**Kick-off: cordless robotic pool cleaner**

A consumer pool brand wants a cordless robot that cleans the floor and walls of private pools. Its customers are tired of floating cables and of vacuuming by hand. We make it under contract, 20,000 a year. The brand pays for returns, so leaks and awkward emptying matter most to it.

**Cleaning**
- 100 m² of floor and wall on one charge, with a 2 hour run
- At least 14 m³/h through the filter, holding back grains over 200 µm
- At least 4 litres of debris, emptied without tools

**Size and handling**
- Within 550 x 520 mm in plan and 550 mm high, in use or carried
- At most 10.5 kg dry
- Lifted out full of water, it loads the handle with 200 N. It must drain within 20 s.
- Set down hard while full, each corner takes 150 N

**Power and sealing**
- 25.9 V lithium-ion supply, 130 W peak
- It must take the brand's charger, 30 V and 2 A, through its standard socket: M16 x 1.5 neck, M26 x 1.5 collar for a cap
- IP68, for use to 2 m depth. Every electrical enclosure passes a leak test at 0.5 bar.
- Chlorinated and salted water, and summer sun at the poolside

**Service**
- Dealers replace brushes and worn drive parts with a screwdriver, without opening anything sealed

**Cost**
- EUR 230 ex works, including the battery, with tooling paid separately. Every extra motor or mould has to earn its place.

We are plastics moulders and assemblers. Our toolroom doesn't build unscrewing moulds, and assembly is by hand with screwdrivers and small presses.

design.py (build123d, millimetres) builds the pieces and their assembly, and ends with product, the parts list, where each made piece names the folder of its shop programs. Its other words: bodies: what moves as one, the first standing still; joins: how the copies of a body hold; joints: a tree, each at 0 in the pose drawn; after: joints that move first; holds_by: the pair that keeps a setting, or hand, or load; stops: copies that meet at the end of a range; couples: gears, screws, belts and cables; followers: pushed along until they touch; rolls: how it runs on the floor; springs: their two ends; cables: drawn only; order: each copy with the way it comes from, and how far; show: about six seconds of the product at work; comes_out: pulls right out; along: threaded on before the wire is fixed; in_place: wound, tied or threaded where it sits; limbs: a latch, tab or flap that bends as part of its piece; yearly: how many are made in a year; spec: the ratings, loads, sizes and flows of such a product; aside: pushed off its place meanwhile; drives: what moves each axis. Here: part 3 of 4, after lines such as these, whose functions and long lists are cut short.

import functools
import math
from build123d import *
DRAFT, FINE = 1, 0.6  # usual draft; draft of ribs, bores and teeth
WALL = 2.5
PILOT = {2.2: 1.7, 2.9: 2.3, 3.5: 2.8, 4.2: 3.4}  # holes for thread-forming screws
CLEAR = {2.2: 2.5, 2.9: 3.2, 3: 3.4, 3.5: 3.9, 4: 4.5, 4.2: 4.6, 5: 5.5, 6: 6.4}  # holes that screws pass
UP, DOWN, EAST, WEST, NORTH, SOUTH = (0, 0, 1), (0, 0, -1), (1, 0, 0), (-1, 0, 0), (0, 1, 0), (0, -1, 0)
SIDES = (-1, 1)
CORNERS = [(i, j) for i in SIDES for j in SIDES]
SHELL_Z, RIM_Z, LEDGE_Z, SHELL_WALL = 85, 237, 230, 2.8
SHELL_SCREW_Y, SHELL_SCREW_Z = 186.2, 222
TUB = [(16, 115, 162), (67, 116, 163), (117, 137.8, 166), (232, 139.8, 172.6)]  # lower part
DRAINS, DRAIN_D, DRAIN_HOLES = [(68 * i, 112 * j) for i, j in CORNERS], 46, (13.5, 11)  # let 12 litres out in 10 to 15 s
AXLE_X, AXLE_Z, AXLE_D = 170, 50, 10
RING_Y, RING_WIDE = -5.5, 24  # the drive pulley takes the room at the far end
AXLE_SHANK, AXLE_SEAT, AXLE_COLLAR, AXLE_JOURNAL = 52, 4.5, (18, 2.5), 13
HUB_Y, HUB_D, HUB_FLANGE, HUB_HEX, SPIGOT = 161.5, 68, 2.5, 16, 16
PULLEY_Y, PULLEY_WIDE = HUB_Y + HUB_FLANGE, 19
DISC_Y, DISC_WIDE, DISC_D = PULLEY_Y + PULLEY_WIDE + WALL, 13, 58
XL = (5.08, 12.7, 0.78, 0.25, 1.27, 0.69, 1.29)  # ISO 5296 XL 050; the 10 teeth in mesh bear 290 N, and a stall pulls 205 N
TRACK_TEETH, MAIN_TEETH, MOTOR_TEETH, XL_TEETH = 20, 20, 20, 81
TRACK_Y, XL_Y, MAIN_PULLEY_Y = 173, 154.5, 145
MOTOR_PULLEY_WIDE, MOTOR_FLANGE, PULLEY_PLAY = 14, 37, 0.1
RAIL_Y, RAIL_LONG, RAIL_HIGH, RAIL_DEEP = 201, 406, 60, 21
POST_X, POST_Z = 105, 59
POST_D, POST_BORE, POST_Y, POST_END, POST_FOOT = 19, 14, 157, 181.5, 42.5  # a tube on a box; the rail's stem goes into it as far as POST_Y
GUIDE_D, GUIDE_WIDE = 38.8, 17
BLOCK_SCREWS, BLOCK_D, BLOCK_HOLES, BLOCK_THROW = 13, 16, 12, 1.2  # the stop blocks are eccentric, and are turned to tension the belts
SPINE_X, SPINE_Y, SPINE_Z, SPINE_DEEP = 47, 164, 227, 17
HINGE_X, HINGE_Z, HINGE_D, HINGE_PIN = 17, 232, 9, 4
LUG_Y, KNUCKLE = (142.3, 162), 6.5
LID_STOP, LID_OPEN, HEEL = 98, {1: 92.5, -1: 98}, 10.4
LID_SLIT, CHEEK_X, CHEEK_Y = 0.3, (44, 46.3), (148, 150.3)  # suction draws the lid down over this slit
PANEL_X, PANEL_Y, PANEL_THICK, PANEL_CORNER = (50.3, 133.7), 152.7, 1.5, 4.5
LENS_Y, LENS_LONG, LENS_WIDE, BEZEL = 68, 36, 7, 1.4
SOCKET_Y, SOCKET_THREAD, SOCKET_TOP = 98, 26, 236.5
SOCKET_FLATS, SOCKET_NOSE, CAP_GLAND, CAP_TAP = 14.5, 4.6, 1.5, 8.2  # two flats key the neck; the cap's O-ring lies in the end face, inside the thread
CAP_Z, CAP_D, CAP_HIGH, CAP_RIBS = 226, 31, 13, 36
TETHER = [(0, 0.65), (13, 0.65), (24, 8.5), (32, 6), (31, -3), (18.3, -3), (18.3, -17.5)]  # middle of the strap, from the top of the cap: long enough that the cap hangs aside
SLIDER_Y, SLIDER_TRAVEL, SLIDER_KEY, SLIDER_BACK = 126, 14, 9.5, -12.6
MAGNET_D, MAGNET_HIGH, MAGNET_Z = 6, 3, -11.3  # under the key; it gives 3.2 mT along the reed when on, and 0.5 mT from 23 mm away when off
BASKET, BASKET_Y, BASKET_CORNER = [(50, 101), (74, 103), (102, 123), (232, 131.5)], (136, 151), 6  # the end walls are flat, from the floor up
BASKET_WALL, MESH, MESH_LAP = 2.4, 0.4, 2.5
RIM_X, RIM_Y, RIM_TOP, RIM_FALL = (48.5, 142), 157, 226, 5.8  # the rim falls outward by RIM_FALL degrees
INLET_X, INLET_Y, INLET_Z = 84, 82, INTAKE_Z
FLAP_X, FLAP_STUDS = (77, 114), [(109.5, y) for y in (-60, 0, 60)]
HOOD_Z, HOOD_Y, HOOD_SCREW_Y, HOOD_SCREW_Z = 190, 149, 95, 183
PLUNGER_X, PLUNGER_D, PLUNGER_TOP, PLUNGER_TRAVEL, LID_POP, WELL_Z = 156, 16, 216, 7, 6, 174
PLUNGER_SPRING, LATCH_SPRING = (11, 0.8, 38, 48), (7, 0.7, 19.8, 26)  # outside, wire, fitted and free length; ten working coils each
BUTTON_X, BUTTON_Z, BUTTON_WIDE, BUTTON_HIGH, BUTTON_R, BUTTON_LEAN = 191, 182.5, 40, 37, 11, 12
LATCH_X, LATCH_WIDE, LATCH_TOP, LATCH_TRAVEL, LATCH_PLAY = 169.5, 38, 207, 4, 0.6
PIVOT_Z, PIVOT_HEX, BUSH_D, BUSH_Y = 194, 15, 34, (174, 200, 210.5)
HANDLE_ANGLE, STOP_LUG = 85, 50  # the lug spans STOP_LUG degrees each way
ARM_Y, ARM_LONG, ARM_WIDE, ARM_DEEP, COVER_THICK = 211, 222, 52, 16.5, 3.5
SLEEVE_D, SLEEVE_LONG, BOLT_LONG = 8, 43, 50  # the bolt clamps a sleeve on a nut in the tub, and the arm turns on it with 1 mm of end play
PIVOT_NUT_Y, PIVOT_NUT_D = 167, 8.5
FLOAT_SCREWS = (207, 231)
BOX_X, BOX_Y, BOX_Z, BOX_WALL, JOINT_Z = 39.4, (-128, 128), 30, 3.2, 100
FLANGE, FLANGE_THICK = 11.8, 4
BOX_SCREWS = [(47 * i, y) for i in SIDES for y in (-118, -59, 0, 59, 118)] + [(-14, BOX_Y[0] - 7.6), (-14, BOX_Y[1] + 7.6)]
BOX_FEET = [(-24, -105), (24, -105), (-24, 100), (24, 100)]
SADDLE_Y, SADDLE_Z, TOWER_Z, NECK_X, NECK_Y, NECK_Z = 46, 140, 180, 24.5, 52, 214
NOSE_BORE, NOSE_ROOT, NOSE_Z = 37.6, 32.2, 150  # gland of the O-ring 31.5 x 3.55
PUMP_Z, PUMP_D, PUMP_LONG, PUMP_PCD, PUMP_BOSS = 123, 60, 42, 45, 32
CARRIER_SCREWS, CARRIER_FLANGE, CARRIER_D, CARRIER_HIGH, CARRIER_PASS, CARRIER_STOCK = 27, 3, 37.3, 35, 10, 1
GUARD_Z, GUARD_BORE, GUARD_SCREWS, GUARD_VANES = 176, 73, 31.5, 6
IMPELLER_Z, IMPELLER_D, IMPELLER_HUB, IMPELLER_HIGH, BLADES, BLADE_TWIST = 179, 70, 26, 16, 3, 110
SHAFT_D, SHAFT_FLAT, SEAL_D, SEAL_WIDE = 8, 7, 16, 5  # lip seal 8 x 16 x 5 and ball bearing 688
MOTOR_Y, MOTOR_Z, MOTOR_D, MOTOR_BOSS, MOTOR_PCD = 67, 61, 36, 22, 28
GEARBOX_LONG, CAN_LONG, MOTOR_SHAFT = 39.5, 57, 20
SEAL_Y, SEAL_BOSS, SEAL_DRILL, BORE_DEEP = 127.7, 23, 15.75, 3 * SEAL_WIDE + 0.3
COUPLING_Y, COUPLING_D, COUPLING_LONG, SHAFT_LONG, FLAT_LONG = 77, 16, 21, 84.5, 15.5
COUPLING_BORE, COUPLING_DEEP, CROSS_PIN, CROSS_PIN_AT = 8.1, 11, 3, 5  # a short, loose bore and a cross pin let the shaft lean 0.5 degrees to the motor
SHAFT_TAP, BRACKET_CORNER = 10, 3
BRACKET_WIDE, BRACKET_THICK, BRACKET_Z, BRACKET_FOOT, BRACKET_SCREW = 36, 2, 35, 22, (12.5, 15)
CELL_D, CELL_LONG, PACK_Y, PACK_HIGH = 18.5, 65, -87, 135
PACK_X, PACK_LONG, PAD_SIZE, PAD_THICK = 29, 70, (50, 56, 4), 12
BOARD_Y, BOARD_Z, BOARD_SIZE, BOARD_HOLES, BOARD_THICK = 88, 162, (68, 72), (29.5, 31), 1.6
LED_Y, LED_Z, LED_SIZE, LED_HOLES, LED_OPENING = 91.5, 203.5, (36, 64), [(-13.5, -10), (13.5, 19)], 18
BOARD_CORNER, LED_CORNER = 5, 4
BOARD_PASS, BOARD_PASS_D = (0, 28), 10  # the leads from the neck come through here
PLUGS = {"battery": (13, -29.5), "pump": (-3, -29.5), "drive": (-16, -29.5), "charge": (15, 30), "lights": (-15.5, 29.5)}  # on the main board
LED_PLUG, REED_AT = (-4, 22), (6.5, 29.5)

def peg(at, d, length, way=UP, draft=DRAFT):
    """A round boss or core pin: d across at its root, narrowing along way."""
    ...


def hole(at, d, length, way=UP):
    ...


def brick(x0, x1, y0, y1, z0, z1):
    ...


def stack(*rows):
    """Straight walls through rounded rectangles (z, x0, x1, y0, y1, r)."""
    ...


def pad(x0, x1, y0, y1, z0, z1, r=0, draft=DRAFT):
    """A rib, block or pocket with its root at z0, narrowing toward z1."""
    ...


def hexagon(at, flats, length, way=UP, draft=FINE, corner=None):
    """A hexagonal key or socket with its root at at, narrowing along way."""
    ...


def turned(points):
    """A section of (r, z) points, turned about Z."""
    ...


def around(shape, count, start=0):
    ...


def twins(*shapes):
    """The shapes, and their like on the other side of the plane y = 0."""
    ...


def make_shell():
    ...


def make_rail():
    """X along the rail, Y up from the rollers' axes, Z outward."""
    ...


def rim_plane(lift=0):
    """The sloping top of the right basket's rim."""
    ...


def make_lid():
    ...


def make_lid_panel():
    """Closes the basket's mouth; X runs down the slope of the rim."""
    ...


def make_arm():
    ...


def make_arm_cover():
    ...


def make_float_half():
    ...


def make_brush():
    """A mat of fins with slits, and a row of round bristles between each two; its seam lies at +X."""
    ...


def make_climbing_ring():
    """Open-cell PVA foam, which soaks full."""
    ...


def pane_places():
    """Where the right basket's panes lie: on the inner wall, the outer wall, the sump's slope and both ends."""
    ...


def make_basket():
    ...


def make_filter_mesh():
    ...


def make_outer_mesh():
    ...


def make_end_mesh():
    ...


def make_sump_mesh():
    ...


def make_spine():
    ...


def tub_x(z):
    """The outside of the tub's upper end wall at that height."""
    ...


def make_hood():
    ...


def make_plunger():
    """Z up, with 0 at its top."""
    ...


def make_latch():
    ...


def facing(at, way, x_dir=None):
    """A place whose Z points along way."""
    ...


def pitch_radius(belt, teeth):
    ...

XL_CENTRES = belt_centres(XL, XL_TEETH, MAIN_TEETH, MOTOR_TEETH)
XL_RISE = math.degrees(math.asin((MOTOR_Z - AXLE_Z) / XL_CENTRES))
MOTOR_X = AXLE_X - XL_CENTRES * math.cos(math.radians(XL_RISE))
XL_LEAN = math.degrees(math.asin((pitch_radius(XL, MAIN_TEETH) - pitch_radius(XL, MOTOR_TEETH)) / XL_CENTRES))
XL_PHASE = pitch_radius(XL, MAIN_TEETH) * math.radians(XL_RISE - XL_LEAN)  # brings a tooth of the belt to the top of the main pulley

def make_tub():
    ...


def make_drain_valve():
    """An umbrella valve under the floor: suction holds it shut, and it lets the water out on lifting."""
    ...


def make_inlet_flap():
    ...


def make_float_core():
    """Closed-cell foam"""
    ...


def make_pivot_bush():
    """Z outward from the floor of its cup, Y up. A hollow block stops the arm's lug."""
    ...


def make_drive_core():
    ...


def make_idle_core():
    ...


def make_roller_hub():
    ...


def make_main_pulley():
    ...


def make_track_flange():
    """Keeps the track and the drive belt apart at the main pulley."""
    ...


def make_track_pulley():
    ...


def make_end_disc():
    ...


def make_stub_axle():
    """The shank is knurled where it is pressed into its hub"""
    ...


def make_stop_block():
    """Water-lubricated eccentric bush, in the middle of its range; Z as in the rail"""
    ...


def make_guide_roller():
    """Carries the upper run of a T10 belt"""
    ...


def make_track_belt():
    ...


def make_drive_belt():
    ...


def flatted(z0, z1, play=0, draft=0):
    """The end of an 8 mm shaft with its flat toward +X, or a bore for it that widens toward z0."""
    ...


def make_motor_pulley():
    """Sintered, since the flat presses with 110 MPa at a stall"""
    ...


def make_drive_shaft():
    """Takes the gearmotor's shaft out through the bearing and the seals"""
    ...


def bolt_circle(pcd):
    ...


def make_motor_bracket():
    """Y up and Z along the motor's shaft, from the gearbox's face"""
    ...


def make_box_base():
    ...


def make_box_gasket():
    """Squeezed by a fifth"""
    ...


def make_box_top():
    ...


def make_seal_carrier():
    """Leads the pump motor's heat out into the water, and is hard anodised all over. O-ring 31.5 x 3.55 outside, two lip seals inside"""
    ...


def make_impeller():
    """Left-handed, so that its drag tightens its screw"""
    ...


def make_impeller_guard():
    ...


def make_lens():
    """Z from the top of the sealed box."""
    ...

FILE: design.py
def cap_blank():
    """The cap as moulded."""
    with BuildPart() as cap:
        add(peg((0, 0, 0), CAP_D - 1.4, CAP_HIGH))
        fillet(cap.edges().group_by(Axis.Z)[-1], 1)
        add(around(pad(CAP_D / 2 - 1.5, CAP_D / 2, -0.7, 0.7, 0, CAP_HIGH - 1.5), CAP_RIBS))
        add(turned([(0, CAP_HIGH), (2.4, CAP_HIGH), (2.4, CAP_HIGH + 1.4), (2.8, CAP_HIGH + 1.4), (2.8, CAP_HIGH + 1.8), (1.9, CAP_HIGH + 3), (0, CAP_HIGH + 3)]))  # stud for the tether
        add(peg((0, 0, 0), SOCKET_THREAD - 1.4, SOCKET_TOP - CAP_Z, UP, 0.55), mode=Mode.SUBTRACT)
    return cap.part


def make_cap():
    with BuildPart() as cap:
        add(cap_blank())
        add(hole((0, 0, 0), SOCKET_THREAD, CAP_TAP), mode=Mode.SUBTRACT)  # M26 x 1.5
    return cap.part


def tether_holes():
    return [hole((0, 0, 0), 4.9, 2), pad(-0.8, 0.8, 5.5, 11, 0, 2, 0.7, 0)]


def make_tether():
    """Z from the top of the cap; the leg is anchored in a slot of the spine."""
    thick, (y, foot) = 1.1, TETHER[-1]
    with BuildPart() as tether:
        with BuildSketch(Plane.YZ):
            with BuildLine():
                FilletPolyline(*TETHER, radius=3.5)
            trace(line_width=thick)
        extrude(amount=4, both=True)
        add([hole((0, 0, 0.1), 11, thick), brick(-4.8, 4.8, y - thick / 2, y + thick / 2, foot, foot + 2.9)])
        add(tether_holes(), mode=Mode.SUBTRACT)
    return tether.part


def make_slider():
    """Z from the top of the spine."""
    with BuildPart() as slider:
        with BuildSketch():
            with Locations((SLIDER_BACK, 0)):
                Rectangle(8 - SLIDER_BACK, 14, align=(Align.MIN, Align.CENTER))
            with Locations((8, 0)):
                Circle(7)
        extrude(amount=2.6)
        add(pad(SLIDER_BACK, SLIDER_BACK + 3, -7, 7, 2.6, 7.5, 1.2, 3))
        add([peg((0, 0, 0), 6, 7.3, DOWN), peg((-SLIDER_KEY, 0, 0), 5.9, 5, DOWN)])
        add([hole((0, 0, -7.3), PILOT[2.9], 8.7), peg((-SLIDER_KEY, 0, -5), 3, 5)], mode=Mode.SUBTRACT)
    return slider.part


def make_magnet_carrier():
    """Under the slider, in its coordinates"""
    top, low = -WALL - 0.6, MAGNET_Z - 0.5
    with BuildPart() as carrier:
        with BuildSketch(Plane.XY.offset(top)):
            with Locations((-SLIDER_KEY / 2, 0)):
                SlotCenterToCenter(SLIDER_KEY, 13)
        extrude(amount=-1.9)
        add([peg((0, 0, top), 9.4, 5.9, DOWN), peg((-SLIDER_KEY, 0, top), MAGNET_D + 4.4, top - low, DOWN)])
        add([peg((0, 0, top), 6.1, 4.2, DOWN), hole((0, 0, top), CLEAR[2.9], 6, DOWN), peg((-SLIDER_KEY, 0, top), 6.1, 3.2, DOWN)], mode=Mode.SUBTRACT)
        add(peg((-SLIDER_KEY, 0, MAGNET_Z + MAGNET_HIGH), MAGNET_D + 0.15, MAGNET_HIGH + 0.5, DOWN, -FINE), mode=Mode.SUBTRACT)  # the magnet is potted in epoxy
    return carrier.part


def make_main_board():
    with BuildPart() as board:
        with BuildSketch():
            RectangleRounded(*BOARD_SIZE, BOARD_CORNER)
            with GridLocations(2 * BOARD_HOLES[0], 2 * BOARD_HOLES[1], 2, 2):
                Circle(CLEAR[2.9] / 2, mode=Mode.SUBTRACT)
            with Locations(BOARD_PASS):
                Circle(BOARD_PASS_D / 2, mode=Mode.SUBTRACT)
        extrude(amount=BOARD_THICK)
    return board.part


def make_led_board():
    with BuildPart() as board:
        with BuildSketch():
            RectangleRounded(*LED_SIZE, LED_CORNER)
            with Locations(*LED_HOLES):
                Circle(CLEAR[2.2] / 2, mode=Mode.SUBTRACT)
            with Locations((0, SOCKET_Y - LED_Y)):
                Circle(LED_OPENING / 2, mode=Mode.SUBTRACT)
        extrude(amount=BOARD_THICK)
    return board.part


def make_battery_pad():
    with BuildPart() as part:
        with BuildSketch():
            RectangleRounded(*PAD_SIZE)
        extrude(amount=PAD_THICK)
    return part.part


def make_spring(outer, wire, fitted, free):
    with BuildPart() as spring:
        add(turned([(outer / 2 - wire, 0), (outer / 2, 0), (outer / 2, fitted), (outer / 2 - wire, fitted)]))
    return spring.part


def make_plunger_spring():
    return make_spring(*PLUNGER_SPRING)


def make_latch_spring():
    return make_spring(*LATCH_SPRING)


# Bought units


def make_gearmotor():
    end = -GEARBOX_LONG - CAN_LONG
    with BuildPart() as motor:
        r = MOTOR_D / 2
        add(turned([(0, end - 2), (6, end - 2), (6, end), (r - 1.1, end), (r - 0.1, end + 1), (r - 0.1, -GEARBOX_LONG), (r, -GEARBOX_LONG), (r, -0.4), (r - 0.4, 0), (MOTOR_BOSS / 2, 0), (MOTOR_BOSS / 2, 2.5), (4.1, 2.5), (4.1, -7), (0, -7)]))
        add([brick(s * 12 - 0.25, s * 12 + 0.25, -1.6, 1.6, end - 6, end) for s in SIDES])  # terminals
        add([hole((x, y, 0), 3, 7, DOWN) for x, y in bolt_circle(MOTOR_PCD)], mode=Mode.SUBTRACT)
    return motor.part


def make_gearmotor_shaft():
    r = SHAFT_D / 2
    with BuildPart() as shaft:
        add(turned([(0, -7), (r, -7), (r, MOTOR_SHAFT - 0.4), (r - 0.4, MOTOR_SHAFT), (0, MOTOR_SHAFT)]))
        add(hole((-SHAFT_D, 0, COUPLING_Y + CROSS_PIN_AT - MOTOR_Y), CROSS_PIN + 0.1, 2 * SHAFT_D, EAST), mode=Mode.SUBTRACT)
    return shaft.part


def make_pump_motor():
    r = PUMP_D / 2
    with BuildPart() as motor:
        add(turned([(0, -PUMP_LONG), (r - 2, -PUMP_LONG), (r, 2 - PUMP_LONG), (r, -8), (r - 0.5, -8), (r - 0.5, -7), (r, -7), (r, 0), (PUMP_BOSS / 2, 0), (PUMP_BOSS / 2, 2), (4.1, 2), (4.1, -12), (0, -12)]))
        add(around(hole((PUMP_PCD / 2, 0, 0), 3, 7, DOWN), 4), mode=Mode.SUBTRACT)
    return motor.part


def make_pump_shaft():
    hub, end = IMPELLER_Z - PUMP_Z, IMPELLER_Z + IMPELLER_HIGH - 3 - PUMP_Z
    with BuildPart() as shaft:
        add([hole((0, 0, -12), SHAFT_D, hub + 11), flatted(hub - 1, end)])
        add(hole((0, 0, end), 4, 10, DOWN), mode=Mode.SUBTRACT)
    return shaft.part


def make_battery():
    """21 cells of size 18650 in two holders, with the protection board on one end."""
    y0, y1, step = -PACK_LONG / 2, PACK_LONG / 2 - 3, CELL_D + 0.5
    with BuildPart() as pack:
        add([brick(-PACK_X, PACK_X, y, y + 9, 0, PACK_HIGH) for y in (y0, y1 - 9)] + [brick(-24, 24, y1, y1 + 3, 5, 125)])
        add([hole((i * step, y0 + 1, PACK_HIGH / 2 + k * step), CELL_D, CELL_LONG, NORTH) for i in (-1, 0, 1) for k in range(-3, 4)])
    return pack.part


def make_socket():
    """Z from the top of the sealed box; an O-ring 20 x 2.65 lies under the flange, and one of 16 x 2 in the end face."""
    top, r = SOCKET_TOP - NECK_Z, SOCKET_THREAD / 2
    with BuildPart() as socket:
        add(turned([(0, -14), (8, -14), (8, 0), (10, 0), (10, 2), (13.6, 2), (13.6, 0), (15, 0), (15, 4), (r, 4), (r, top - SOCKET_NOSE), (r - 1, top - SOCKET_NOSE), (r - 1, top), (6, top), (6, top - 12), (0, top - 12)]))
        add([make_washer(15.4, 20.6, CAP_GLAND).moved(Pos(0, 0, top - CAP_GLAND)), *twins(brick(-9, 9, SOCKET_FLATS / 2, 9, -14, 0))], mode=Mode.SUBTRACT)
        add([hole((s * 2.5, 0, -19), 1.5, top + 15) for s in SIDES])
    return socket.part


def make_nut(size, flats, high):
    with BuildPart() as nut:
        add(hexagon((0, 0, 0), flats, high, draft=0, corner=EAST))
        add(turned([(size / 2, 0), (0.51 * flats, 0), (0.6 * flats, flats / 16), (0.6 * flats, high - flats / 16), (0.51 * flats, high), (size / 2, high)]), mode=Mode.INTERSECT)
    return nut.part


def make_pivot_nut():
    """Its knurled barrel stands on Z = 0."""
    r, long = PIVOT_NUT_D / 2 + 0.04, BUSH_Y[0] - PIVOT_NUT_Y
    with BuildPart() as nut:
        add(turned([(3, -1), (6, -1), (6, 0), (r, 0), (r, long - 0.6), (r - 0.3, long), (3, long)]))
    return nut.part


def make_washer(bore, outside, thick):
    return turned([(bore / 2, 0), (outside / 2, 0), (outside / 2, thick), (bore / 2, thick)])


def make_curved_washer():
    """Its middle lies on the magnet carrier, and its raised edges press on the spine."""
    radius, thick = 28, 0.15
    bow = hole((-7, 0, radius), 2 * radius, 14, EAST) - hole((-7, 0, radius), 2 * (radius - thick), 14, EAST)
    return (make_washer(6.4, 12, 1) & bow).solid()


def make_screw(size, length, head, high, point):
    """A pan head screw with a cross recess."""
    r, tip = size / 2, [(0.1 * size, -length), (size / 2, 0.8 * size - length)] if point else [(0.38 * size, -length), (size / 2, 0.12 * size - length)]
    with BuildPart() as screw:
        add(turned([(0, -length), *tip, (r, 0), (head / 2, 0), (head / 2, 0.55 * high), (0.34 * head, high), (0, high)]))
        add(around(stack((high, -0.26 * head, 0.26 * head, -0.06 * head, 0.06 * head), (0.3 * high, -0.1 * head, 0.1 * head, -0.06 * head, 0.06 * head)), 4)[:2], mode=Mode.SUBTRACT)
    return screw.part


def make_tapping(size, length):
    return make_screw(size, length, round(1.89 * size, 1), 0.83 * size, True)


def make_pivot_bolt():
    """DIN 6921 M6, with its flange."""
    with BuildPart() as bolt:
        add([hexagon((0, 0, 1), 10, 5.6, draft=0, corner=NORTH), turned([(0, -BOLT_LONG), (2.4, -BOLT_LONG), (3, 0.6 - BOLT_LONG), (3, 0), (7.1, 0), (7.1, 1.1), (4.9, 2), (0, 2)])])
    return bolt.part


def make_cross_pin():
    """A slotted spring pin, ISO 8752, as it sits in its hole."""
    with BuildPart() as pin:
        Cylinder(CROSS_PIN / 2, COUPLING_D)
        chamfer(pin.edges().filter_by(GeomType.CIRCLE), 0.6, 0.3)
        add([hole((0, 0, -COUPLING_D), CROSS_PIN - 1.2, 2 * COUPLING_D), brick(0, CROSS_PIN, -0.18, 0.18, -COUPLING_D, COUPLING_D)], mode=Mode.SUBTRACT)
    return pin.part


def make_dowel(d, length, lead):
    return turned([(0, 0), (d / 2 - lead, 0), (d / 2, lead), (d / 2, length - lead), (d / 2 - lead, length), (0, length)])


def make_o_ring(bore, cord):
    return Solid.make_torus((bore + cord) / 2, cord / 2)

def make_lip_seal():
    """Its open side, with the spring, looks toward +Z."""
    r, out, w = SHAFT_D / 2, SEAL_D / 2 + 0.12, SEAL_WIDE
    return turned([(out - 0.3, 0), (out, 0.5), (out, w - 0.5), (out - 0.3, w), (out - 1.1, w), (out - 1.1, 1.4), (r + 1.6, 1.4), (r + 1.9, w - 0.3), (r + 1.1, w - 0.3), (r, 3.6), (r + 0.9, 1.4), (r + 1, 0)])


def make_desiccant():
    with BuildPart() as sachet:
        add(brick(-14, 14, -20, 20, 0, 6))
        fillet(sachet.edges(), 2.5)
    return sachet.part


# Places. Of two like copies the first lies toward -x or -y.

TURN = {1: Location(), -1: Rot(0, 0, 180)}


def about(at, axis, angle):
    return Pos(*at) * Location((0, 0, 0), axis, angle) * Pos(*(-v for v in at))


def on_side(side, y, z):
    """On the near or far side, with Y up and Z outward."""
    return facing((0, side * y, z), (0, side, 0), (-side, 0, 0))


def on_roller(end, side, y):
    """On the left or right roller, with X up and Z toward that side."""
    return facing((end * AXLE_X, y, AXLE_Z), (0, side, 0), UP)


def from_below(x, y, z):
    return facing((x, y, z), DOWN, EAST)


def on_drive(y):
    """On the drive shaft, turned so that its pulley meshes with the belt."""
    slip = (XL_PHASE - XL_CENTRES * math.cos(math.radians(XL_LEAN))) % XL[0]
    return facing((MOTOR_X, y, MOTOR_Z), NORTH, Vector(UP).rotate(Axis.Y, XL_RISE - XL_LEAN - math.degrees(slip / pitch_radius(XL, MOTOR_TEETH))))


SWING = about((0, 0, PIVOT_Z), NORTH, -HANDLE_ANGLE)
LIDS = [TURN[s] * about((HINGE_X, 0, HINGE_Z), NORTH, -LID_OPEN[s]) for s in SIDES]
ARMS = [SWING * on_side(s, ARM_Y, PIVOT_Z) for s in SIDES]
RAILS = [on_side(s, RAIL_Y, AXLE_Z) for s in SIDES]
HALVES = [SWING * TURN[s] * facing((0, 0, PIVOT_Z), EAST, NORTH) for s in SIDES]
MOTOR = facing((MOTOR_X, MOTOR_Y, MOTOR_Z), NORTH, WEST)
BOARD = facing((0, BOARD_Y, BOARD_Z), DOWN, WEST)
SLIDER = Pos(-SLIDER_TRAVEL / 2, SLIDER_Y, SPINE_Z)
LATCH_SEAT = (PLUNGER_X + 11.5, 0, BUTTON_Z - 0.5)
BOX_FLOOR = BOX_Z + BOX_WALL
INNER_PANE, OUTER_PANE, SUMP_PANES, END_PANES = pane_places()

if __name__ == "__main__":
    shell, tub, spine, lid, panel, hood, latch, plunger = make_shell(), make_tub(), make_spine(), make_lid(), make_lid_panel(), make_hood(), make_latch(), make_plunger()
    rail, block, guide, track = make_rail(), make_stop_block(), make_guide_roller(), make_track_belt()
    brush, ring, hub, pulley, disc, axle = make_brush(), make_climbing_ring(), make_roller_hub(), make_track_pulley(), make_end_disc(), make_stub_axle()
    arm, cover, half, bush = make_arm(), make_arm_cover(), make_float_half(), make_pivot_bush()
    basket, flap, valve, seal = make_basket(), make_inlet_flap(), make_drain_valve(), make_lip_seal()
    mesh, outer_mesh, sump_mesh, end_mesh = make_filter_mesh(), make_outer_mesh(), make_sump_mesh(), make_end_mesh()
    plunger_spring, latch_spring, pin, bolt, pivot_nut, nut = make_plunger_spring(), make_latch_spring(), make_dowel(HINGE_PIN, 32, 0.4), make_pivot_bolt(), make_pivot_nut(), make_nut(5, 8, 4.7)
    m3, m4, m5 = make_screw(3, 8, 5.6, 2.4, False), make_screw(4, 10, 8, 3.1, False), make_screw(5, 12, 9.5, 3.7, False)
    tiny, small, medium, box_screw, rail_screw, shell_screw = (make_tapping(*size) for size in ((2.2, 6.5), (2.9, 9.5), (3.5, 13), (3.5, 16), (4.2, 16), (4.2, 32)))
    sleeve, plunger_washer = make_washer(6.2, SLEEVE_D, SLEEVE_LONG), make_washer(3.2, 9, 0.8)
    assembly = Compound(children=[
        tub,  # Tub-1
        shell,  # Shell-1
        spine,  # Spine-1
        *[on_side(s, SHELL_SCREW_Y, SHELL_SCREW_Z) * shell_screw for s in SIDES],  # Shell screw
        *[Pos(x, y, TUB[0][0]) * valve for x, y in DRAINS],  # Drain valve
        *[place * lid for place in LIDS],  # Lid
        *[place * Location(rim_plane(LID_SLIT)) * Pos((sum(PANEL_X) / 2 - RIM_X[0]) / math.cos(math.radians(RIM_FALL)), 0) * panel for place in LIDS],  # Lid panel
        *[facing((i * HINGE_X, s * (sum(LUG_Y) / 2 - 16), HINGE_Z), (0, s, 0)) * pin for s, i in CORNERS],  # Hinge pin
        *[TURN[s] * hood for s in SIDES],  # Hood
        *[TURN[s] * facing((tub_x(HOOD_SCREW_Z - 3) - WALL, j * HOOD_SCREW_Y, HOOD_SCREW_Z), WEST) * medium for s, j in CORNERS],  # Hood screw
        *[TURN[s] * latch for s in SIDES],  # Latch
        *[TURN[s] * facing(LATCH_SEAT, EAST) * latch_spring for s in SIDES],  # Latch spring
        *[Pos(s * PLUNGER_X, 0, PLUNGER_TOP) * plunger for s in SIDES],  # Plunger
        *[Pos(s * PLUNGER_X, 0, WELL_Z + 2) * plunger_spring for s in SIDES],  # Plunger spring
        *[from_below(s * PLUNGER_X, 0, WELL_Z) * plunger_washer for s in SIDES],  # Plunger washer
        *[from_below(s * PLUNGER_X, 0, WELL_Z - 0.8) * small for s in SIDES],  # Plunger screw
        *[TURN[s] * basket for s in SIDES],  # Basket
        *[TURN[s] * INNER_PANE * mesh for s in SIDES],  # Filter mesh
        *[TURN[s] * OUTER_PANE * outer_mesh for s in SIDES],  # Outer mesh
        *[TURN[s] * place * sump_mesh for s in SIDES for place in SUMP_PANES],  # Sump mesh
        *[TURN[s] * place * end_mesh for s in SIDES for place in END_PANES],  # End mesh
        *[TURN[s] * Pos(0, 0, INLET_Z + BASKET_WALL) * flap for s in SIDES],  # Inlet flap
        *[on_side(s, BUSH_Y[1], PIVOT_Z) * bush for s in SIDES],  # Pivot bush
        *[place * arm for place in ARMS],  # Arm
        *[place * cover for place in ARMS],  # Arm cover
        *[on_side(s, BUSH_Y[0] + SLEEVE_LONG, PIVOT_Z) * bolt for s in SIDES],  # Pivot bolt
        *[on_side(s, BUSH_Y[0], PIVOT_Z) * sleeve for s in SIDES],  # Pivot sleeve
        *[on_side(s, PIVOT_NUT_Y, PIVOT_Z) * pivot_nut for s in SIDES],  # Pivot nut
        *[place * half for place in HALVES],  # Float half
        HALVES[0] * make_float_core(),  # Float core-1
        *[place * from_below(0, y, -WALL) * nut for place in ARMS for y in FLOAT_SCREWS],  # Float nut
        *[place * Pos(0, y, WALL) * m5 for place in ARMS for y in FLOAT_SCREWS],  # Float screw
        *[place * rail for place in RAILS],  # Rail
        *[place * Pos(i * POST_X, POST_Z - AXLE_Z, POST_Y + 3 - RAIL_Y) * rail_screw for place in RAILS for i in SIDES],  # Rail screw
        *[place * Pos(i * AXLE_X, BLOCK_THROW) * block for place in RAILS for i in SIDES],  # Stop block
        *[place * from_below(i * AXLE_X + j * BLOCK_SCREWS, BLOCK_THROW, 3.5) * small for place in RAILS for i, j in CORNERS],  # Block screw
        *[on_side(s, TRACK_Y - GUIDE_WIDE / 2, POST_Z) * Pos(-s * i * POST_X, 0) * guide for s, i in CORNERS],  # Guide roller
        on_roller(-1, 1, -HUB_Y) * make_idle_core(),  # Idle core-1
        on_roller(1, 1, -HUB_Y) * make_drive_core(),  # Drive core-1
        *[on_roller(e, s, RING_Y + s * RING_WIDE / 2) * brush for e, s in CORNERS],  # Brush
        *[on_roller(e, 1, RING_Y - RING_WIDE / 2) * ring for e in SIDES],  # Climbing ring
        *[on_roller(e, s, s * HUB_Y) * hub for e, s in CORNERS[:3]],  # Roller hub
        on_roller(1, 1, HUB_Y) * make_main_pulley(),  # Main pulley-1
        on_roller(1, 1, HUB_Y) * make_track_flange(),  # Track flange-1
        *[on_roller(e, s, s * PULLEY_Y) * pulley for e, s in CORNERS],  # Track pulley
        *[on_roller(e, s, s * DISC_Y) * disc for e, s in CORNERS],  # End disc
        *[on_roller(e, s, s * (DISC_Y + DISC_WIDE)) * axle for e, s in CORNERS],  # Stub axle
        *[facing((-AXLE_X, s * TRACK_Y, AXLE_Z), SOUTH, EAST) * track for s in SIDES],  # Track belt
        facing((AXLE_X, XL_Y, AXLE_Z), NORTH, Vector(WEST).rotate(Axis.Y, XL_RISE)) * make_drive_belt(),  # Drive belt-1
        make_box_base(),  # Box base-1
        make_box_top(),  # Box top-1
        Pos(0, 0, JOINT_Z - 2.5) * make_box_gasket(),  # Box gasket-1
        *[Pos(x, y, JOINT_Z + FLANGE_THICK) * box_screw for x, y in BOX_SCREWS],  # Box screw
        *[from_below(x, y, TUB[0][0]) * medium for x, y in BOX_FEET],  # Foot screw
        MOTOR * make_gearmotor(),  # Gearmotor-1
        on_drive(MOTOR_Y) * make_gearmotor_shaft(),  # Gearmotor shaft-1
        MOTOR * make_motor_bracket(),  # Motor bracket-1
        *[MOTOR * Pos(x, y, BRACKET_THICK) * m3 for x, y in bolt_circle(MOTOR_PCD)],  # Gearmotor screw
        *[Pos(MOTOR_X + s * BRACKET_SCREW[0], MOTOR_Y + BRACKET_SCREW[1], BRACKET_Z + BRACKET_THICK) * medium for s in SIDES],  # Bracket screw
        on_drive(COUPLING_Y) * make_drive_shaft(),  # Drive shaft-1
        on_drive(COUPLING_Y) * facing((0, 0, CROSS_PIN_AT), EAST, NORTH) * make_cross_pin(),  # Cross pin-1
        on_drive(SEAL_Y) * make_washer(SHAFT_D, 10.6, SEAL_WIDE),  # Bearing inner ring-1
        on_drive(SEAL_Y) * make_washer(10.6, SEAL_D, SEAL_WIDE),  # Bearing outer ring-1
        *[on_drive(SEAL_Y + k * SEAL_WIDE) * seal for k in (1, 2)],  # Drive seal
        on_drive(COUPLING_Y + SHAFT_LONG - MOTOR_PULLEY_WIDE) * make_motor_pulley(),  # Motor pulley-1
        on_drive(COUPLING_Y + SHAFT_LONG + 2) * m4,  # Pulley screw-1
        Pos(0, 0, PUMP_Z) * make_pump_motor(),  # Pump motor-1
        Pos(0, 0, PUMP_Z) * make_pump_shaft(),  # Pump shaft-1
        Pos(0, 0, PUMP_Z) * make_seal_carrier(),  # Seal carrier-1
        *[Rot(0, 0, 90 * k) * Pos(PUMP_PCD / 2, 0, PUMP_Z + 3) * m3 for k in range(4)],  # Pump screw
        *[from_below(i * CARRIER_SCREWS, j * CARRIER_SCREWS, PUMP_Z) * medium for i, j in CORNERS],  # Carrier screw
        Pos(0, 0, NOSE_Z + 1.8) * make_o_ring(31.5, 3.55),  # Carrier O-ring-1
        *[Pos(0, 0, NOSE_Z + 7.7 - k * SEAL_WIDE) * seal for k in (2, 1)],  # Pump seal
        Pos(0, 0, IMPELLER_Z) * make_impeller(),  # Impeller-1
        Pos(0, 0, IMPELLER_Z + IMPELLER_HIGH) * m4,  # Impeller screw-1
        Pos(0, 0, GUARD_Z) * make_impeller_guard(),  # Impeller guard-1
        *[Pos(i * GUARD_SCREWS, j * GUARD_SCREWS, GUARD_Z + 3) * medium for i, j in CORNERS],  # Guard screw
        Pos(0, PACK_Y, BOX_FLOOR) * make_battery(),  # Battery-1
        Pos(0, PACK_Y, TOWER_Z - BOX_WALL - PAD_THICK) * make_battery_pad(),  # Battery pad-1
        Pos(-18, 10, BOX_FLOOR) * make_desiccant(),  # Desiccant-1
        BOARD * make_main_board(),  # Main board-1
        *[BOARD * Pos(i * BOARD_HOLES[0], j * BOARD_HOLES[1], BOARD_THICK) * small for i, j in CORNERS],  # Board screw
        Pos(0, LED_Y, LED_Z) * make_led_board(),  # LED board-1
        *[from_below(x, LED_Y + y, LED_Z) * tiny for x, y in LED_HOLES],  # LED screw
        Pos(0, LENS_Y, NECK_Z) * make_lens(),  # Lens-1
        Pos(0, SOCKET_Y, NECK_Z) * make_socket(),  # Charging socket-1
        from_below(0, SOCKET_Y, NECK_Z - BOX_WALL) * make_nut(16, 19, 2.8),  # Socket nut-1
        Pos(0, SOCKET_Y, NECK_Z + 1) * make_o_ring(20, 2.65),  # Socket O-ring-1
        Pos(0, SOCKET_Y, SOCKET_TOP - CAP_GLAND / 2) * make_o_ring(16, 2),  # Cap O-ring-1
        Pos(0, SOCKET_Y, CAP_Z) * make_cap(),  # Cap-1
        Pos(0, SOCKET_Y, CAP_Z + CAP_HIGH) * make_tether(),  # Tether-1
        SLIDER * make_slider(),  # Slider-1
        SLIDER * make_magnet_carrier(),  # Magnet carrier-1
        SLIDER * Pos(0, 0, -WALL - 0.6) * make_curved_washer(),  # Wave washer-1
        SLIDER * Pos(-SLIDER_KEY, 0, MAGNET_Z) * make_dowel(MAGNET_D, MAGNET_HIGH, 0.2),  # Magnet-1
        SLIDER * from_below(0, 0, -WALL - 6.5) * small,  # Slider screw-1
    ])


def copies(name, *numbers):
    return [f"{name}-{n}" for n in numbers]


def first(name, count):
    return copies(name, *range(1, count + 1))


def put(names, way=UP, travel=30):
    return {"put": [names] if isinstance(names, str) else names, "from": list(way), "travel": travel}


def roller_pieces(k):
    return [name for piece in ("Brush", "Track pulley", "End disc", "Stub axle") for name in copies(piece, 2 * k - 1, 2 * k)] + [f"Climbing ring-{k}", *ROLLER_PARTS[k]] + ["Track flange-1"] * (k == 2)


def roller_steps(k):
    core, *hubs = ROLLER_PARTS[k]
    steps = [{"put": [core]}, put(f"Climbing ring-{k}", SOUTH, 180)]
    for n, hub, way in ((2 * k - 1, hubs[0], SOUTH), (2 * k, hubs[1], NORTH)):
        stack_up = [{"put": [hub]}, *[put("Track flange-1", way, 50)] * (hub == "Main pulley-1"), put(f"Track pulley-{n}", way, 40), put(f"End disc-{n}", way, 20), put(f"Stub axle-{n}", way, AXLE_SHANK + 8)]
        steps += [{"group": f"roller end {n}", "steps": stack_up}, put(f"@roller end {n}", way, 40)]  # the axle is pressed in while the hub's boss stands on an anvil
        steps += [{"put": [f"Brush-{n}"], "in_place": "wound"}]  # wrapped round the core, and changed with the roller in place
    return steps


def panes(k):
    return [f"Filter mesh-{k}", f"Outer mesh-{k}", *copies("Sump mesh", 2 * k - 1, 2 * k), *copies("End mesh", 2 * k - 1, 2 * k)]


def basket_steps(k, s):
    """The panes, woven of polypropylene, are welded into the frame by ultrasound."""
    inward = [(s * 5, 0, 0), (-s * 5, 0, 0), *[(-s * 12, 0, 0)] * 2, (0, s * 5, 0), (0, -s * 5, 0)]
    steps = [{"put": [f"Basket-{k}"]}, *({"put": [pane], "path": [list(way), [0, 0, 190]]} for pane, way in zip(panes(k), inward)), put(f"Inlet flap-{k}", UP, 130)]
    return [{"group": f"basket {k}", "steps": steps}, put(f"@basket {k}", UP, 360)]


def rail_steps(k, s):
    inward = (0, -s, 0)
    steps = [{"put": [f"Rail-{k}"]}, put(copies("Stop block", 2 * k - 1, 2 * k), inward, 60), put(copies("Block screw", *range(4 * k - 3, 4 * k + 1)), inward, 60)]
    return [{"group": f"rail {k}", "steps": steps}, put(f"@rail {k}", (0, s, 0), 60), put(copies("Rail screw", 2 * k - 1, 2 * k), (0, s, 0), 80)]


def hood_steps(k, s):
    steps = [{"put": [f"Hood-{k}"]}, put(f"Plunger spring-{k}"), put(f"Plunger-{k}", UP, 50), put(f"Plunger washer-{k}", DOWN), put(f"Plunger screw-{k}", DOWN), put(f"Latch spring-{k}", (s, 0, 0), 40), put(f"Latch-{k}", (s, 0, 0), 40)]
    return [{"group": f"hood {k}", "steps": steps}, put(f"@hood {k}", (s, 0, 0), 60), {"put": copies("Hood screw", 2 * k - 1, 2 * k), "path": [[-20 * s, 0, 0], [0, 0, 80]]}]


def arm_steps(k, s):
    return [put(name, (0, s, 0), 70) for name in (f"Pivot bush-{k}", f"Pivot sleeve-{k}", f"Arm-{k}", f"Pivot bolt-{k}")]


def lead(d, colour, *points):
    return {"d": d, "finish": f"{colour} plastic", "through": [["frame", list(at), list(way)] for at, way in points]}


def plug(name, offset=0):
    """A pin of a plug on the main board, in the robot's coordinates."""
    return (-PLUGS[name][0] - offset, BOARD_Y + PLUGS[name][1], BOARD_Z - BOARD_THICK)


def service_loop(x, y, z, radius=11):
    """Slack in a lead from the box's base, so that it can be plugged while the top is held 100 mm up."""
    return [((x, y, z), NORTH), ((x, y + radius, z + radius), UP), ((x, y, z + 2 * radius), SOUTH)]


def level(at, z):
    return (*at[:2], z)


ROLLER_PARTS = {1: ["Idle core-1", "Roller hub-1", "Roller hub-2"], 2: ["Drive core-1", "Roller hub-3", "Main pulley-1"]}
ENDS = [(1, -1, "left"), (2, 1, "right")]
GUIDES = [(n + 1, f"guide {n + 1}", [i * POST_X, s * TRACK_Y, POST_Z]) for n, (s, i) in enumerate(CORNERS)]
POLES = ((-1, "red"), (1, "black"))
LIGHT_CORES = [(k - 2.5, colour) for k, colour in enumerate(("white", "black", "blue", "yellow", "orange", "red"))]
FLAP_ROOT, FLAP_LIFT = FLAP_X[1] - 8, 50
FLAPS = [f"{end} flap" for _, _, end in ENDS]
ALONG_ARM = Vector(UP).rotate(Axis.Y, -HANDLE_ANGLE)
ACROSS_ARM = Vector(EAST).rotate(Axis.Y, -HANDLE_ANGLE)
UNLATCHED = {f"{end} latch": LATCH_TRAVEL for _, _, end in ENDS}
SHUT = {f"{end} lid": LID_OPEN[s] for _, s, end in ENDS}
PACK_END, MOTOR_END = PACK_Y + PACK_LONG / 2, MOTOR_Y - GEARBOX_LONG - CAN_LONG - 6

BLUE, WHITE, GREY, BLACK, PALE, STAINLESS = "#14a3ee plastic", "white plastic", "#b9c6cd plastic", "black plastic", "#d9d9d4 plastic", "stainless steel"
ACETAL = "acetal (POM)"
MADE = {
    "Tub": ("ABS", BLACK), "Shell": ("ASA", WHITE), "Spine": ("ASA", GREY), "Hood": ("ABS", "#c9cacd plastic"),
    "Lid": ("ASA", BLUE), "Lid panel": ("PC", "clear"), "Latch": (ACETAL, BLUE), "Plunger": (ACETAL, WHITE),
    "Latch spring": ("stainless steel 316", STAINLESS), "Plunger spring": ("stainless steel 316", STAINLESS),
    "Basket": ("PP", WHITE), **dict.fromkeys(("Filter mesh", "Outer mesh", "Sump mesh", "End mesh"), ("fabric", "white fabric")), "Inlet flap": ("silicone", "black rubber"), "Drain valve": ("silicone", "black rubber"),
    "Pivot bush": ("PA6-GF30", BLACK), "Arm": ("ASA", BLUE), "Arm cover": ("ASA", BLUE), "Float half": ("ASA", WHITE), "Float core": ("foam", "white foam"),
    "Rail": ("ASA", BLUE), "Stop block": (ACETAL, PALE), "Guide roller": (ACETAL, PALE),
    "Idle core": ("PVC", PALE), "Drive core": ("PVC", PALE), "Brush": ("rubber EPDM", "black rubber"), "Climbing ring": ("foam", "#5c6068 foam"),
    "Roller hub": ("ABS", PALE), "Main pulley": ("ABS", PALE), "Track flange": ("ABS", PALE), "Track pulley": (ACETAL, PALE), "End disc": (ACETAL, "#f09010 plastic"), "Stub axle": ("stainless steel 316", STAINLESS),
    "Box base": ("PC-ABS", GREY), "Box top": ("PC-ABS", GREY), "Box gasket": ("silicone", "red rubber"), "Battery pad": ("foam", "black foam"),
    "Motor bracket": ("galvanised steel DX51D", "zinc steel"), "Drive shaft": ("stainless steel 316", STAINLESS), "Motor pulley": ("sintered stainless steel", STAINLESS),
    "Seal carrier": ("aluminium 6061-T6", "aluminium"), "Impeller": ("PA6-GF30", BLACK), "Impeller guard": ("ABS", "dark grey plastic"),
    "Main board": ("FR4", "green plastic"), "LED board": ("FR4", "green plastic"),
    "Lens": ("PC", "clear"), "Cap": ("PC", "clear"), "Tether": ("TPE", "clear"), "Slider": (ACETAL, BLUE), "Magnet carrier": ("ABS", WHITE),
}
# All in A4 stainless steel. Pivot bolts and the pulley, impeller, motor and float screws come with a thread-locking patch.
FASTENERS = {
    "TAPPING 2.2x6.5": ["LED screw"], "TAPPING 2.9x9.5": ["Plunger screw", "Block screw", "Board screw", "Slider screw"],
    "TAPPING 3.5x13": ["Hood screw", "Foot screw", "Bracket screw", "Carrier screw", "Guard screw"], "TAPPING 3.5x16": ["Box screw"],
    "TAPPING 4.2x16": ["Rail screw"], "TAPPING 4.2x32": ["Shell screw"], "ISO7045 M3x8": ["Gearmotor screw", "Pump screw"], "ISO7045 M4x10": ["Pulley screw", "Impeller screw"],
    "ISO7045 M5x12": ["Float screw"], "ISO4032 M5": ["Float nut"],
    "large washer ISO7093 M3, 9 x 0.8": ["Plunger washer"],
    "BEARING 688": ["Bearing inner ring", "Bearing outer ring"],
}
GEARMOTOR = "planetary gear motor 36 mm, 150:1, 24 V 17 W, 33 rpm, 3 N m, with a cross hole in its shaft"
PUMP_MOTOR = "brushless motor 60 mm with built-in driver for 18 to 30 V, 24 V 80 W, 2800 rpm, 0.27 N m"
LIP_SEAL = {"bought": "rotary shaft seal 8 x 16 x 5, type A, FKM", "material": "rubber FKM", "finish": "black rubber", "grams": 1.5}


def thread(male, d, pitch, start, end):
    return {"male": male, "d": d, "pitch": pitch, "from": list(start), "to": list(end)}


PIECES = {name: {"folder": name.lower().replace(" ", "_"), "material": material, "finish": finish} for name, (material, finish) in MADE.items()}
PIECES |= {name: {"bought": size, "finish": STAINLESS} for size, names in FASTENERS.items() for name in names}
PIECES |= {
    "Gearmotor": {"bought": GEARMOTOR, "material": "steel", "finish": "zinc steel", "grams": 397, "threads": [thread(False, 3, 0.5, (x, y, 0), (x, y, -7)) for x, y in bolt_circle(MOTOR_PCD)]},
    "Gearmotor shaft": {"bought": GEARMOTOR, "material": "steel", "finish": "steel", "grams": 11},
    "Pump motor": {"bought": PUMP_MOTOR, "material": "aluminium", "finish": "aluminium", "grams": 480, "threads": [thread(False, 3, 0.5, (x * PUMP_PCD / 2, y * PUMP_PCD / 2, 0), (x * PUMP_PCD / 2, y * PUMP_PCD / 2, -7)) for x, y, _ in (EAST, NORTH, WEST, SOUTH)]},
    "Pump shaft": {"bought": PUMP_MOTOR, "material": "stainless steel 316", "finish": STAINLESS, "grams": 31, "threads": [thread(False, 4, 0.7, (0, 0, IMPELLER_Z + IMPELLER_HIGH - 3 - PUMP_Z), (0, 0, IMPELLER_Z + IMPELLER_HIGH - 13 - PUMP_Z))]},
    "Battery": {"bought": "lithium-ion battery pack 25.9 V 9 Ah, 7s3p, with protection board and thermistor", "finish": "#2f6fc0 plastic", "grams": 1100},
    "Charging socket": {"bought": "sealed two-pole charging socket 30 V 5 A, M16 neck with two flats, M26 collar", "material": "PA6", "finish": BLACK, "grams": 22, "threads": [thread(True, 16, 1.5, (0, 0, -1), (0, 0, -14)), thread(True, SOCKET_THREAD, 1.5, (0, 0, SOCKET_TOP - NECK_Z - SOCKET_NOSE), (0, 0, CAP_Z - NECK_Z - 3))]},
    "Socket nut": {"bought": "panel nut M16 x 1.5, 19 across flats", "material": "brass", "finish": "nickel", "grams": 3, "threads": [thread(False, 16, 1.5, (0, 0, 0), (0, 0, 2.8))]},
    "Track belt": {"bought": "timing belt T10, 16 wide, endless, 880 long, 88 teeth, polyurethane with aramid cord", "material": "rubber", "finish": "black rubber", "grams": 60, "flexible": True},
    "Drive belt": {"bought": "timing belt 162 XL, 12.7 wide, endless, 411.5 long, 81 teeth, polyurethane with aramid cord", "material": "rubber", "finish": "black rubber", "grams": 12, "flexible": True},
    "Drive seal": LIP_SEAL, "Pump seal": LIP_SEAL,
    "Carrier O-ring": {"bought": "ORING 31.5x3.55", "material": "rubber EPDM"}, "Socket O-ring": {"bought": "ORING 20x2.65", "material": "rubber EPDM"}, "Cap O-ring": {"bought": "ORING 16x2", "material": "rubber EPDM"},
    "Hinge pin": {"bought": "grooved pin 4 x 32, middle third grooved, ISO 8742, A4", "material": "stainless steel 316", "finish": STAINLESS, "grams": 3.1},
    "Wave washer": {"bought": "curved spring washer 6.4 x 12 x 0.15, free height 1.2, 8 N/mm, hard-rolled", "material": "stainless steel 316", "finish": STAINLESS, "grams": 0.1, "flexible": True},
    "Pivot sleeve": {"bought": "spacer sleeve for M6, 6.2 x 8 x 43, A4", "material": "stainless steel 316", "finish": STAINLESS, "grams": 6.9},
    "Pivot bolt": {"bought": "hex flange bolt M6 x 50, A4, DIN 6921", "material": "stainless steel 316", "finish": STAINLESS, "grams": 16, "threads": [thread(True, 6, 1, (0, 0, 18 - BOLT_LONG), (0, 0, -BOLT_LONG))]},
    "Pivot nut": {"bought": "knurled press-in nut for plastics M6, barrel 8.6 x 7, flange 12, A4", "material": "stainless steel 316", "finish": STAINLESS, "grams": 2.3, "threads": [thread(False, 6, 1, (0, 0, -1), (0, 0, BUSH_Y[0] - PIVOT_NUT_Y))]},
    "Cross pin": {"bought": "slotted spring pin ISO 8752 3 x 16, heavy duty, 6.32 kN", "material": "spring steel", "finish": "oiled spring steel", "grams": 0.5, "flexible": True},
    "Magnet": {"bought": "MAGNET 6x3"},
    "Desiccant": {"bought": "silica gel sachet 5 g, self-adhesive", "material": "paper", "finish": "white paper", "grams": 5},
}
PIECES["Drive shaft"]["threads"] = [thread(False, 4, 0.7, (0, 0, SHAFT_LONG), (0, 0, SHAFT_LONG - SHAFT_TAP))]
PIECES["Cap"]["threads"] = [thread(False, SOCKET_THREAD, 1.5, (0, 0, 0), (0, 0, CAP_TAP))]

SEALED_UNIT = [
    {"put": ["Box base-1"]},
    put(["Bearing inner ring-1", "Bearing outer ring-1"], NORTH), put("Drive seal-1", NORTH), put("Drive seal-2", NORTH),
    {"group": "drive", "steps": [
        {"put": ["Gearmotor-1", "Gearmotor shaft-1"]}, put("Motor bracket-1", NORTH), put(first("Gearmotor screw", 4), NORTH), put("Drive shaft-1", NORTH),
        put("Cross pin-1", on_drive(0).x_axis.direction)]},
    {"put": ["@drive"], "path": [[0, -38.5, 0], [0, 0, 90]]},
    put(first("Bracket screw", 2), UP, 90), put("Desiccant-1", UP, 80), put("Battery-1", UP, 80), put("Box gasket-1", UP, 80),
    {"group": "box top", "steps": [
        {"put": ["Box top-1"]}, put("Lens-1"), put("Socket O-ring-1"), put("Charging socket-1"), put("Socket nut-1", DOWN, 120),
        put("LED board-1", DOWN, 120), put(first("LED screw", 2), DOWN, 120), put("Main board-1", DOWN, 80), put(first("Board screw", 4), DOWN, 80), put("Battery pad-1", DOWN, 90),
        {"group": "pump", "steps": [
            {"put": ["Pump motor-1", "Pump shaft-1"]}, put("Seal carrier-1", UP, 80), put(first("Pump screw", 4), UP, 80),
            put("Pump seal-1", UP, 50), put("Pump seal-2", UP, 50), put("Carrier O-ring-1", UP, 50)]},
        put("@pump", DOWN, 100), put(first("Carrier screw", 4), DOWN, 60)]},
    put("@box top", UP, 100), put(first("Box screw", len(BOX_SCREWS)), UP, 150),
    put("Impeller-1", UP, 70), put("Impeller screw-1", UP, 60), put("Impeller guard-1", UP, 70), put(first("Guard screw", 4), UP, 80), put("Cap O-ring-1"), put("Cap-1"),
]
SPINE_UNIT = [
    {"put": ["Spine-1"]}, put("Slider-1"), put("Wave washer-1", DOWN),
    {"group": "magnet", "steps": [{"put": ["Magnet carrier-1"]}, put("Magnet-1", DOWN)]}, put("@magnet", DOWN), put("Slider screw-1", DOWN), put("Tether-1"),
    *[step for k, s, _ in ENDS for step in ({"group": f"lid {k}", "steps": [{"put": [f"Lid-{k}"]}, put(f"Lid panel-{k}", (LIDS[k - 1] * Location(rim_plane())).z_axis.direction * -1)]}, put(f"@lid {k}", (s, 0, 1), 60))],
    put(copies("Hinge pin", 1, 2), SOUTH, 50), put(copies("Hinge pin", 3, 4), NORTH, 50),
]

product = {
    "name": "Cordless pool cleaner",
    "yearly": 20000,
    "pieces": PIECES,
    "bodies": {
        "frame": ["Tub-1"],
        "drive shaft": ["Gearmotor shaft-1", "Drive shaft-1", "Cross pin-1", "Bearing inner ring-1", "Motor pulley-1", "Pulley screw-1"],
        "impeller": ["Pump shaft-1", "Impeller-1", "Impeller screw-1"],
        "handle": [name for piece in ("Arm", "Arm cover", "Float half") for name in first(piece, 2)] + ["Float core-1", *first("Float nut", 4), *first("Float screw", 4)],
        "slider": ["Slider-1", "Magnet carrier-1", "Wave washer-1", "Magnet-1", "Slider screw-1"],
        **{f"{end} roller": roller_pieces(k) for k, _, end in ENDS},
        **{f"{end} lid": [f"Lid-{k}", f"Lid panel-{k}"] for k, _, end in ENDS},
        **{f"{end} latch": [f"Latch-{k}"] for k, _, end in ENDS},
        **{f"{end} plunger": [f"Plunger-{k}", f"Plunger washer-{k}", f"Plunger screw-{k}"] for k, _, end in ENDS},
        **{f"{end} basket": [f"Basket-{k}", *panes(k), f"Inlet flap-{k}"] for k, _, end in ENDS},
        **{name: [f"Guide roller-{n}"] for n, name, _ in GUIDES},
    },
    "joins": [
        *[[pin, "Spine-1", "press"] for pin in first("Hinge pin", 4)],
        *[[valve, "Tub-1", "snap"] for valve in first("Drain valve", len(DRAINS))],
        *[join for k in (1, 2) for join in (
            [f"Lid panel-{k}", f"Lid-{k}", "weld"], *([pane, f"Basket-{k}", "weld"] for pane in panes(k)),
            [f"Inlet flap-{k}", f"Basket-{k}", "snap"],
            [f"Pivot nut-{k}", "Tub-1", "press"], [f"Arm cover-{k}", f"Arm-{k}", "snap"], [f"Drive seal-{k}", "Box base-1", "press"], [f"Pump seal-{k}", "Seal carrier-1", "press"])],
        *[join for k, (core, *hubs) in ROLLER_PARTS.items() for n, hub in zip((2 * k - 1, 2 * k), hubs) for join in ([hub, core, "glue"], [f"Stub axle-{n}", hub, "press"], [f"Brush-{n}", core, "snap"])],
        *[[f"Climbing ring-{k}", parts[0], "press"] for k, parts in ROLLER_PARTS.items()],
        ["Float half-1", "Float half-2", "weld"], ["Lens-1", "Box top-1", "glue"], ["Battery pad-1", "Box top-1", "glue"], ["Desiccant-1", "Box base-1", "glue"],
        ["Cross pin-1", "Drive shaft-1", "press"], ["Magnet-1", "Magnet carrier-1", "glue"], ["Tether-1", "Cap-1", "snap"], ["Tether-1", "Spine-1", "snap"],
    ],

    "joints": [
        {"name": "drive", "type": "hinge", "on": "frame", "moves": "drive shaft", "at": [MOTOR_X, SEAL_Y, MOTOR_Z], "axis": NORTH},
        {"name": "impeller", "type": "hinge", "on": "frame", "moves": "impeller", "at": [0, 0, PUMP_Z], "axis": UP},  # anticlockwise from above, it throws the water up
        *[{"name": f"{end} roller", "type": "hinge", "on": "frame", "moves": f"{end} roller", "at": [s * AXLE_X, 0, AXLE_Z], "axis": NORTH} for _, s, end in ENDS],
        *[{"name": name, "type": "hinge", "on": "frame", "moves": name, "at": at, "axis": NORTH} for _, name, at in GUIDES],
        {"name": "handle", "type": "hinge", "on": "frame", "moves": "handle", "at": [0, 0, PIVOT_Z], "axis": NORTH, "range": [0, 2 * HANDLE_ANGLE], "after": UNLATCHED | SHUT, "holds_by": "hand"},  # swings freely; under water its float holds it up
        *[joint for _, s, end in ENDS for joint in (
            {"name": f"{end} lid", "type": "hinge", "on": "frame", "moves": f"{end} lid", "at": [s * HINGE_X, 0, HINGE_Z], "axis": [0, s, 0], "range": [LID_OPEN[s] - LID_STOP, LID_OPEN[s]], "after": {f"{end} latch": LATCH_TRAVEL}, "holds_by": "hand"},
            {"name": f"{end} latch", "type": "slide", "on": "frame", "moves": f"{end} latch", "at": [s * LATCH_X, 0, HOOD_Z], "axis": [-s, 0, 0], "range": [0, LATCH_TRAVEL]},
            {"name": f"{end} plunger", "type": "slide", "on": "frame", "moves": f"{end} plunger", "at": [s * PLUNGER_X, 0, HOOD_Z], "axis": DOWN, "range": [0, PLUNGER_TRAVEL]},
            {"name": f"{end} basket", "type": "slide", "on": "frame", "moves": f"{end} basket", "at": [s * INLET_X, 0, INLET_Z], "axis": UP, "range": [0, RIM_Z - BASKET[0][0]], "comes_out": True})],
        {"name": "slider", "type": "slide", "on": "frame", "moves": "slider", "at": [0, SLIDER_Y, SPINE_Z], "axis": EAST, "range": [0, SLIDER_TRAVEL], "holds_by": ["Wave washer-1", "Spine-1"]},
    ],
    "stops": [
        *[{"joint": "handle", "at": at, "between": ["Arm-1", "Pivot bush-1"]} for at in (0, 2 * HANDLE_ANGLE)],
        *[{"joint": "slider", "at": at, "between": ["Slider-1", "Spine-1"]} for at in (0, SLIDER_TRAVEL)],
        *[stop for k, s, end in ENDS for stop in (
            {"joint": f"{end} lid", "at": LID_OPEN[s] - LID_STOP, "between": [f"Lid-{k}", "Spine-1"]}, {"joint": f"{end} lid", "at": LID_OPEN[s], "between": [f"Lid-{k}", "Shell-1"]},
            {"joint": f"{end} latch", "at": 0, "between": [f"Latch-{k}", "Shell-1"]}, {"joint": f"{end} latch", "at": LATCH_TRAVEL, "between": [f"Latch-{k}", f"Hood-{k}"]},
            {"joint": f"{end} basket", "at": 0, "between": [f"Basket-{k}", "Tub-1"]},
            {"joint": f"{end} plunger", "at": 0, "between": [f"Plunger washer-{k}", f"Hood-{k}"]}, {"joint": f"{end} plunger", "at": PLUNGER_TRAVEL, "between": [f"Plunger-{k}", f"Hood-{k}"]})],
    ],
    "couples": [
        {"follows": "right roller", "drive": "drive", "between": ["Main pulley-1", "Motor pulley-1"], "belt": "Drive belt-1"},
        *[{"follows": "left roller", "drive": "right roller", "between": copies("Track pulley", k, k + 2), "belt": f"Track belt-{k}"} for k in (1, 2)],
    ],
    "limbs": [{"name": f"{end} flap", "of": f"Inlet flap-{k}", "box": [[FLAP_X[0] - 1, -INLET_Y, -0.1], [FLAP_ROOT, INLET_Y, 2]], "at": [s * FLAP_ROOT, 0, INLET_Z + BASKET_WALL], "axis": [0, s, 0], "range": [0, FLAP_LIFT]} for k, s, end in ENDS],
    "followers": [{"joint": f"{end} plunger", "between": [f"Plunger-{k}", f"Lid-{k}"], "toward": -1} for k, _, end in ENDS],
    "springs": [spring for k, s, end in ENDS for spring in (
        {"copy": f"Plunger spring-{k}", "from": ["frame", [s * PLUNGER_X, 0, WELL_Z + 2]], "to": [f"{end} plunger", [s * PLUNGER_X, 0, PLUNGER_TOP - 2]]},
        {"copy": f"Latch spring-{k}", "from": ["frame", [s * LATCH_SEAT[0], *LATCH_SEAT[1:]]], "to": [f"{end} latch", [s * (LATCH_SEAT[0] + LATCH_SPRING[2]), *LATCH_SEAT[1:]]]})],
    # One reversing motor drives both rollers. The foam lies in one end of the handle: as that leaves the water the robot tilts on the wall, and it comes back on a new line
    "rolls": {"along": EAST, "wheels": [[f"{end} roller", f"Climbing ring-{k}", *copies("Brush", 2 * k - 1, 2 * k)] for k, _, end in ENDS], "driven_by": "right roller"},
    "drives": [
        {"joint": "drive", "by": ["Gearmotor-1", "Gearmotor shaft-1"], "rated": 3, "peak": 3.3, "speed": 200},  # 33 rpm at the brushes: 10.5 m/min
        {"joint": "impeller", "by": ["Pump motor-1", "Pump shaft-1"], "rated": 0.27, "peak": 0.5, "speed": 16800},  # 16 m3/h at 45 % slip
    ],
    # Rails: 25.9 V from the battery through a 10 A fuse (5 A peak), cut by a MOSFET that only the slider's reed switch turns on; 5 V, 0.1 A from a step-down converter, which that rail or the charger feeds.
    # Gearmotor (0.7 A, limited to 0.77 A or 3.3 N m): DRV8870 bridge, whose shunt shows the controller a wall or a jam, plug J3. Pump motor (3.5 A): low-side MOSFET, and a shunt with its amplifier, plug J2. Battery and its thermistor: plug J1.
    # Charging socket (30 V, 2 A): plug J4, through a MOSFET that the controller turns on from 0 to 40 C and off at 29.4 V. Reed switch and three lamps on the LED board: plug J5. The inertial sensor sits on the main board.
    "cables": [
        *[lead(2.2, colour, ((-17 - 4 * i, PACK_END, 70), NORTH), *service_loop(-17 - 4 * i, 92, 64), (level(plug("battery", 4 * i), 115), UP), (plug("battery", 4 * i), UP)) for i, colour in (*POLES, (0, "white"))],
        *[lead(2, colour, ((3 - 2 * i, PUMP_D / 2 - 0.4, 92), NORTH), (level(plug("pump", 2 * i), 120), UP), (plug("pump", 2 * i), UP)) for i, colour in POLES],
        *[lead(1.6, colour, ((MOTOR_X - 12 * i, MOTOR_END, MOTOR_Z), SOUTH), ((MOTOR_X - 14 * i, MOTOR_END - 8, 69), UP), *(((MOTOR_X - 16 * i, y, 77), NORTH) for y in (MOTOR_END, PUMP_D / 2)), ((MOTOR_X - 14 * i, 60, 83), NORTH), *service_loop(22 - 4 * i, 88, 83), (level(plug("drive", 1.25 * i), 130), UP), (plug("drive", 1.25 * i), UP)) for i, colour in POLES],
        *[lead(1.6, colour, ((-2.5 * i, SOCKET_Y, NECK_Z - 19), DOWN), ((-2 * i, BOARD_Y + BOARD_PASS[1] - 2, BOARD_Z + 3), DOWN), ((-2 * i, BOARD_Y + BOARD_PASS[1] - 2, 146), DOWN), (level(plug("charge", 1.25 * i), 146), UP), (plug("charge", 1.25 * i), UP)) for i, colour in POLES],
        *[lead(1, colour, ((LED_PLUG[0] + 2 * i, LED_Y + LED_PLUG[1], LED_Z), DOWN), *(((1.2 * i, BOARD_Y + BOARD_PASS[1] + 1.5, z), DOWN) for z in (BOARD_Z + 3, 143)), (level(plug("lights", 2.5 * i), 143), UP), (plug("lights", 2.5 * i), UP)) for i, colour in LIGHT_CORES],
    ],
